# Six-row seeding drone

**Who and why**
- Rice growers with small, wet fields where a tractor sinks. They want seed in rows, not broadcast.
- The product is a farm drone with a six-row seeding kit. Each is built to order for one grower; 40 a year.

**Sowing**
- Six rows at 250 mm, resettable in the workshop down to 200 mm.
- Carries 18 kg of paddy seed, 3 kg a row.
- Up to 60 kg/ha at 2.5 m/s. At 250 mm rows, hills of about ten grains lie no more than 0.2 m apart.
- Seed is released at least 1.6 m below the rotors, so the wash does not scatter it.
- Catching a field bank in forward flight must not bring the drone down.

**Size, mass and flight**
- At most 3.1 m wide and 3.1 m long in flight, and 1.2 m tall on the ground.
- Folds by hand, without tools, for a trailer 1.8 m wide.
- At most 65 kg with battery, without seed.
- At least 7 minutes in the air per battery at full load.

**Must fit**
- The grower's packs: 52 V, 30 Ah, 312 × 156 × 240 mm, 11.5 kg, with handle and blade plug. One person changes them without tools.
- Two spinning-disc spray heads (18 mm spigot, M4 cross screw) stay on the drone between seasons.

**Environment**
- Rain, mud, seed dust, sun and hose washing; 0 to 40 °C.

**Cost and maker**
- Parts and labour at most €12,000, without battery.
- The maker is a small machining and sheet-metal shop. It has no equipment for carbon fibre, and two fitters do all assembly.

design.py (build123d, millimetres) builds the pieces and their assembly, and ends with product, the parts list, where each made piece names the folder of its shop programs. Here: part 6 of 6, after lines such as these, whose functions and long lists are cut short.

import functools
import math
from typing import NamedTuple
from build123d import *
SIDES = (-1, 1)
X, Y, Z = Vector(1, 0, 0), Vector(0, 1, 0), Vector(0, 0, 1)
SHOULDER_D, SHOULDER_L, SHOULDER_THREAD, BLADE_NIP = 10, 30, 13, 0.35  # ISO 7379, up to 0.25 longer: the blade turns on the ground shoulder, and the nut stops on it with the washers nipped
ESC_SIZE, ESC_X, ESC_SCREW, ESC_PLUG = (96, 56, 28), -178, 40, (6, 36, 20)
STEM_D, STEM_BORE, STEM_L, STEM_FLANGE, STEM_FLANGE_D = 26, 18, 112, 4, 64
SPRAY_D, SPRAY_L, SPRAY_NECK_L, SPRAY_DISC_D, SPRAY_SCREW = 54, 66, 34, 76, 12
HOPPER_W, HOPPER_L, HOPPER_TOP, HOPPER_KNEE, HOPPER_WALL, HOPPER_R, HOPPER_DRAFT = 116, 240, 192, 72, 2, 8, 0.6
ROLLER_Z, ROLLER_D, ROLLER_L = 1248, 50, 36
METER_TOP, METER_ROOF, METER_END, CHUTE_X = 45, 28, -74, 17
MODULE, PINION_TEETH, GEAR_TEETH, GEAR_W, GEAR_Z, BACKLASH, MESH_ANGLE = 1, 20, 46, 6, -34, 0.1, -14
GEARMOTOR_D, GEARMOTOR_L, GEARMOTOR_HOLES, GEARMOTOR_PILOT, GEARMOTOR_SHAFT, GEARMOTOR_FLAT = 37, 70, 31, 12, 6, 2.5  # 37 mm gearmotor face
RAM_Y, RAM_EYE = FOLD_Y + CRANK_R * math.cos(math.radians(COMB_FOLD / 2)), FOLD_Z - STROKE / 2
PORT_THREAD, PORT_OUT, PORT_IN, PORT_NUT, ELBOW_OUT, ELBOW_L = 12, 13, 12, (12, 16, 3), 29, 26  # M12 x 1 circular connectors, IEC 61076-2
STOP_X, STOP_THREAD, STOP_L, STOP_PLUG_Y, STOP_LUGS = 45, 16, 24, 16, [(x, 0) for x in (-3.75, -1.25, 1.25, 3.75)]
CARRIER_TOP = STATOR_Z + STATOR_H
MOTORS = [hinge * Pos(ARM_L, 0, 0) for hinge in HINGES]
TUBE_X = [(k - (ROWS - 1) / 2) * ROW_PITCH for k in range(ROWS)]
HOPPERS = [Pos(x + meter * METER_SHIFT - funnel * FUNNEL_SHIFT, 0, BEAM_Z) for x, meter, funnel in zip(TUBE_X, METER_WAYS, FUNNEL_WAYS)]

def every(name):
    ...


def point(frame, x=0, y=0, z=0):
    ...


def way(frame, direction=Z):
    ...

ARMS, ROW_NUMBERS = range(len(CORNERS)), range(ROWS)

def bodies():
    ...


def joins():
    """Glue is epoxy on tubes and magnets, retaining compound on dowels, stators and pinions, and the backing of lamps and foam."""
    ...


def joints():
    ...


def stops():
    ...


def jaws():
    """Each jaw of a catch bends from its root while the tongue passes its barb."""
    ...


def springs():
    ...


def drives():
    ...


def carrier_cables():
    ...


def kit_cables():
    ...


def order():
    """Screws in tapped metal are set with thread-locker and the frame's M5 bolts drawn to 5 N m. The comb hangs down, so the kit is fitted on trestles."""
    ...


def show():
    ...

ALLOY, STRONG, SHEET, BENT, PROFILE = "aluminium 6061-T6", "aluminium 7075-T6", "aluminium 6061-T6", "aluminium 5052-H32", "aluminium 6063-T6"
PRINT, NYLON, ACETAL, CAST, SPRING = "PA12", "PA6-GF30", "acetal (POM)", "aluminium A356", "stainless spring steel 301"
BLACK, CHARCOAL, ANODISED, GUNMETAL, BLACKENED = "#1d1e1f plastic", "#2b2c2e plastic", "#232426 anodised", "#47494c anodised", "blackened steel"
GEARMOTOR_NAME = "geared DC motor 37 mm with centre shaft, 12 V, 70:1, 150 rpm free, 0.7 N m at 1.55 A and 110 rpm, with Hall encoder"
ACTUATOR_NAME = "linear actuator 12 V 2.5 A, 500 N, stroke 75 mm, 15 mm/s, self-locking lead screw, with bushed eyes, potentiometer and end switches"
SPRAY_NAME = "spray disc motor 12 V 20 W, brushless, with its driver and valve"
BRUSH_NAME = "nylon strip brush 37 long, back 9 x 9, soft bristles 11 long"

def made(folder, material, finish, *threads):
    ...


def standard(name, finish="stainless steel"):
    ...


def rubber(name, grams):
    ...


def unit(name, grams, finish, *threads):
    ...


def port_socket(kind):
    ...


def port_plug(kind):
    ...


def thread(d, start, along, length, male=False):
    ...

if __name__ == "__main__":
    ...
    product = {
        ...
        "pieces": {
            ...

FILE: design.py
            "Blade bolt": unit("ISO 7379 shoulder screw 10 x 30, M8, steel 12.9, ground shoulder", 32, BLACKENED, thread(8, (0, 0, -SHOULDER_L), -Z, SHOULDER_THREAD, male=True)),
            "Nut washer": standard("ISO7089 M8"),
            "Blade nut": standard("ISO10511 M8"),
            "Pod cap": made("pod_cap", NYLON, CHARCOAL),
            "Pod collar": made("pod_collar", NYLON, CHARCOAL),
            "Pod screw": standard("TAPPING 2.9x13"),
            "Cap screw": standard("ISO7380 M4x20"),
            "Stem screw": standard("ISO7380 M4x22"),
            "ESC housing": made("esc_housing", CAST, "#2b2c2e paint"),
            "ESC cover": made("esc_cover", NYLON, CHARCOAL),
            "Speed controller": unit("sensorless FOC speed controller 14S, 80 A, 150 A peak, CAN, with 12 V output", 290, "aluminium", *[thread(3, (i * ESC_SCREW, 0, 0), -Z, 8) for i in SIDES]),
            "ESC screw": standard("ISO7380 M3x8", BLACKENED),
            "Housing screw": standard("ISO7380 M4x12"),
            "Arm lamp": unit("navigation lamp 12 V 1 W, three LEDs, self-adhesive", 12, "#f4e3d8 plastic"),
            "Spray stem": made("spray_stem", PRINT, BLACK),
            "Spray motor": unit(SPRAY_NAME, 330, GUNMETAL, thread(4, (0, STEM_BORE / 2, SPRAY_SCREW), -Y, 12)),
            "Spray disc": unit(SPRAY_NAME, 35, CHARCOAL),
            "Spray screw": standard("ISO7380 M4x16"),
            "Beam": made("beam", ALLOY, ANODISED),
            "Kit cheek": made("kit_cheek", ALLOY, ANODISED),
            "Fold plate": made("fold_plate", ALLOY, ANODISED),
            "Beam plug": rubber("tube plug for 30 x 1.5", 5),
            "Beam strap": made("beam_strap", ALLOY, ANODISED),
            "Row strap screw": standard("ISO4762 M4x12"),
            "Cheek strap screw": standard("ISO4762 M4x14"),
            "Hopper": made("hopper", "ASA", BLACK),
            "Funnel": made("funnel", NYLON, BLACK),
            "Skirt screw": standard("ISO7380 M3x6"),
            "Skirt insert": standard("INSERT M3x4", "brass"),
            "Strap insert": standard("INSERT M4x8", "brass"),
            "Cable tie": unit("nylon cable tie 4.8 x 160", 1, BLACK),
            "Lid": made("lid", "ASA", BLACK),
            "Lid pin": unit("hinge pin 3 x 70, knurled at one end", 4, "stainless steel"),
            "Catch magnet": standard("MAGNET 8x3"),
            "Meter housing": made("meter_housing", NYLON, BLACK),
            "Meter cover": made("meter_cover", NYLON, BLACK),
            "Brush": unit(BRUSH_NAME, 4, "black plastic"),
            "Bristles": unit(BRUSH_NAME, 2, "black plastic"),
            "Bearing cap": made("bearing_cap", SHEET, ANODISED),
            "Bearing cap screw": standard("TAPPING 2.9x9.5"),
            "Motor plate": made("motor_plate", SHEET, ANODISED),
            "Plate dowel": standard("ISO2338 4x10"),
            "Tie screw": standard("ISO4762 M4x65"),
            "Brush screw": standard("TAPPING 2.9x9.5"),
            "Neck screw": standard("TAPPING 2.9x9.5"),
            "Outlet screw": standard("TAPPING 2.9x9.5"),
            "Roller": made("roller", ACETAL, "white plastic"),
            "Roller shaft": made("roller_shaft", "stainless steel 303", "stainless steel"),
            "Roller gear": made("roller_gear", STRONG, GUNMETAL),
            "Gear clip": standard("DIN6799 6"),
            "Meter bearing outer": standard("BEARING 688"),
            "Meter bearing inner": standard("BEARING 688"),
            "Felt washer": made("felt_washer", "felt", "grey felt"),
            "Cover felt": made("cover_felt", "felt", "grey felt"),
            "Gearmotor": unit(GEARMOTOR_NAME, 195, "zinc steel", *[thread(3, (0, j * GEARMOTOR_HOLES / 2, 0), -Z, 6) for j in SIDES]),
            "Gearmotor shaft": unit(GEARMOTOR_NAME, 8, "stainless steel"),
            "Pinion": made("pinion", "brass C360", "brass"),
            "Gearmotor screw": standard("ISO7380 M3x8"),
            "Motor can": made("motor_can", "ASA", CHARCOAL),
            "Can grommet": rubber("cable grommet, hole 10, panel 2", 0.5),
            "Can screw": standard("ISO7380 M3x8", BLACKENED),
            "Outlet": made("outlet", PRINT, BLACK),
            "Outlet seal": made("outlet_seal", "foam", "black foam"),
            "Flow sensor": unit("infrared through-beam fork sensor 5 V, 30 mm gap", 8, BLACK),
            "Shaft hanger": made("shaft_hanger", ALLOY, ANODISED),
            "Hanger screw": standard("TAPPING 2.9x9.5"),
            "Drop tube": made("drop_tube", PROFILE, ANODISED),
            "Tube collar": made("tube_collar", "ASA", CHARCOAL),
            "Tube head": made("tube_head", PRINT, BLACK),
            "Head screw": standard("TAPPING 3.5x13"),
            "Rod clip": made("rod_clip", PRINT, CHARCOAL),
            "Clip screw": standard("TAPPING 3.5x13"),
            "Fold shaft": made("fold_shaft", "stainless steel 304", "#2a2b2d paint"),
            "Tie rod": made("tie_rod", ALLOY, ANODISED),
            "Shaft plug": rubber("domed tube plug for 10 x 10 x 1.5", 0.5),
            "Rod plug": rubber("tube plug for 10 x 1", 0.5),
            "Shaft bush": made("shaft_bush", ACETAL, BLACK),
            "Crank": made("crank", ALLOY, ANODISED),
            "Drive hub": made("drive_hub", ALLOY, ANODISED),
            "Dog pin": standard("ISO2338 8x70"),
            "Left spring": made("left_spring", SPRING, "stainless steel"),
            "Right spring": made("right_spring", SPRING, "stainless steel"),
            "Crank screw": standard("ISO4026 M5x8"),
            "Crank pin": made("crank_pin", "stainless steel 303", "stainless steel"),
            "Clevis pin": unit("grooved clevis pin 6 x 23, hardened steel, zinc plated", 6, "zinc steel"),
            "Pin clip": standard("DIN6799 5"),
            "Actuator": unit(ACTUATOR_NAME, 330, GUNMETAL),
            "Actuator rod": unit(ACTUATOR_NAME, 70, "stainless steel"),
            "Controller case": made("controller_case", PRINT, BLACK),
            "Case screw": standard("ISO7380 M3x6"),
            "Seeder board": made("seeder_board", "FR4", "green plastic"),
            "Board screw": standard("TAPPING 2.9x9.5"),
            "Case gasket": made("case_gasket", "foam", "black foam"),
            "Controller lid": made("controller_lid", SHEET, ANODISED),
            "Case lid screw": standard("TAPPING 2.9x9.5"),
            "Light pipe": unit("panel light pipe 3 mm, polycarbonate", 0.3, "clear"),
            "Lead socket": port_socket("A-coded, 8 ways of 2 A"),
            "Lead plug": port_plug("A-coded, 8 ways of 2 A"),
            "Actuator socket": port_socket("A-coded, 5 ways of 4 A"),
            "Actuator plug": port_plug("A-coded, 5 ways of 4 A"),
            "Supply socket": port_socket("L-coded, 16 A"),
            "Supply plug": port_plug("L-coded, 16 A"),
            "Bus socket": port_socket("B-coded, 5 ways"),
            "Bus plug": port_plug("B-coded, 5 ways"),
            "Socket nut": unit("ring nut M12 x 1", 2, "nickel", thread(PORT_THREAD, (0, 0, 0), Z, PORT_NUT[2])),
            "Stop button": unit("latching stop button M16 x 1.5, one NC and one NO contact, 12 V 3 A, IP67", 20, "#b0241c plastic", thread(STOP_THREAD, (0, 0, 0), -Z, 10, male=True)),
            "Button nut": unit("panel nut M16 x 1.5", 4, "stainless steel", thread(STOP_THREAD, (0, 0, 0), Z, 4)),
        },
        # The frame is bolted up once before anodising, and each shear pin's hole is drilled and reamed through plate and seat together; the seats are then kept with their plates.
        "tolerances": {"together": [["Front seat", "Belly plate"], ["Front seat", "Deck"], ["Rear seat", "Deck"], ["Rear seat", "Roof"]]},
        "bodies": bodies(),
        "joins": joins(),
        "joints": joints(),
        "stops": stops(),
        "loops": [{"between": ["actuator rod", "cranks"], "at": (0, RAM_Y, RAM_EYE), "axis": X}],
        "limbs": jaws(),
        "followers": [{"joint": jaw["name"], "between": [jaw["name"], jaw["of"].replace("Arm catch", "Tongue")], "toward": -1} for jaw in jaws()],
        "springs": springs(),
        "couples": [{"follows": f"pinion {r + 1}", "drive": f"roller {r + 1}", "ratio": -GEAR_TEETH / PINION_TEETH, "between": [f"Pinion-{r + 1}", f"Roller gear-{r + 1}"]} for r in ROW_NUMBERS],
        "drives": drives(),
        "tools": [{"on": f"Hopper-{r + 1}", "at": point(HOPPERS[r], 0, 0, HOPPER_KNEE), "payload_kg": 3} for r in ROW_NUMBERS],
        "carries": [{"on": every("Funnel"), "newtons": 180}],
        "balances": True,
        # Rail 52 V, 190 A in a loaded hover, 400 A peak: battery (own switch, protection, thermistors), blade plug and socket, whose M8 posts are bolted to the tinned bus bars.
        #   The socket's signal pins carry the pack's CAN and its inhibit line to the hub.
        #   Each rotor: its own two M6 studs, two 10 mm2 leads (100 A peak) through rail, fork and tube, speed controller, three 6 mm2 phase leads (105 A peak), stator.
        #   Its commands and telemetry: one CAN lead from the hub. Its 12 V output feeds the arm lamp and, on the front arms, the spray head.
        # Avionics rail 12 V, 5 A for 2.5 A of load: bus bars, 3 A fuse and converter of its own, cable hub, flight controller and radars.
        #   The speed controllers' 12 V outputs are its second supply, through the CAN leads and the hub's diodes.
        #   The flight controller has its own leads to the top radar, the two satellite antennas and the two link aerials.
        # Kit rail 12 V, 20 A for 14.6 A at the most: bus bars, 10 A fuse and converter, one 2.5 mm2 pair, 16 A plug, seeder board.
        #   15 A fuse and 16 A relay: six DRV8871 bridges (limited to 1.9 A each, 11.4 A in all), one plugged lead a row for gearmotor, encoder and flow sensor (5 V).
        #   5 A fuse: logic, and two 6 A relays with a plugged lead for the actuator and its potentiometer; a jam in the meters leaves it whole.
        #     The actuator (3 A peak) has a five-way plug of 4 A, which fits none of the rows' eight-way sockets.
        # Stop button: its NC contact drops the meters' relay and both fold relays; its NO contact grounds the inhibit line, which opens the pack's switch and so cuts the rotors.
        "cables": carrier_cables() + kit_cables(),
        "order": order(),
        "show": show(),
        "spec": {"grams": 50000, "volts": 52,
                 "loads": [{"on": carrier, "newtons": 300, "way": way(motor), "at": point(motor, 0, 0, CARRIER_TOP)} for carrier, motor in zip(every("Stator carrier"), MOTORS)],
                 # the seed falls freely from below each roller; above it the cells carry it
                 "flows": [{"of": "seed", "in": (x, 0, ROLLER_Z + METER_END + 20), "out": (x, 0, 10), "bore": 12} for x in TUBE_X]},
    }
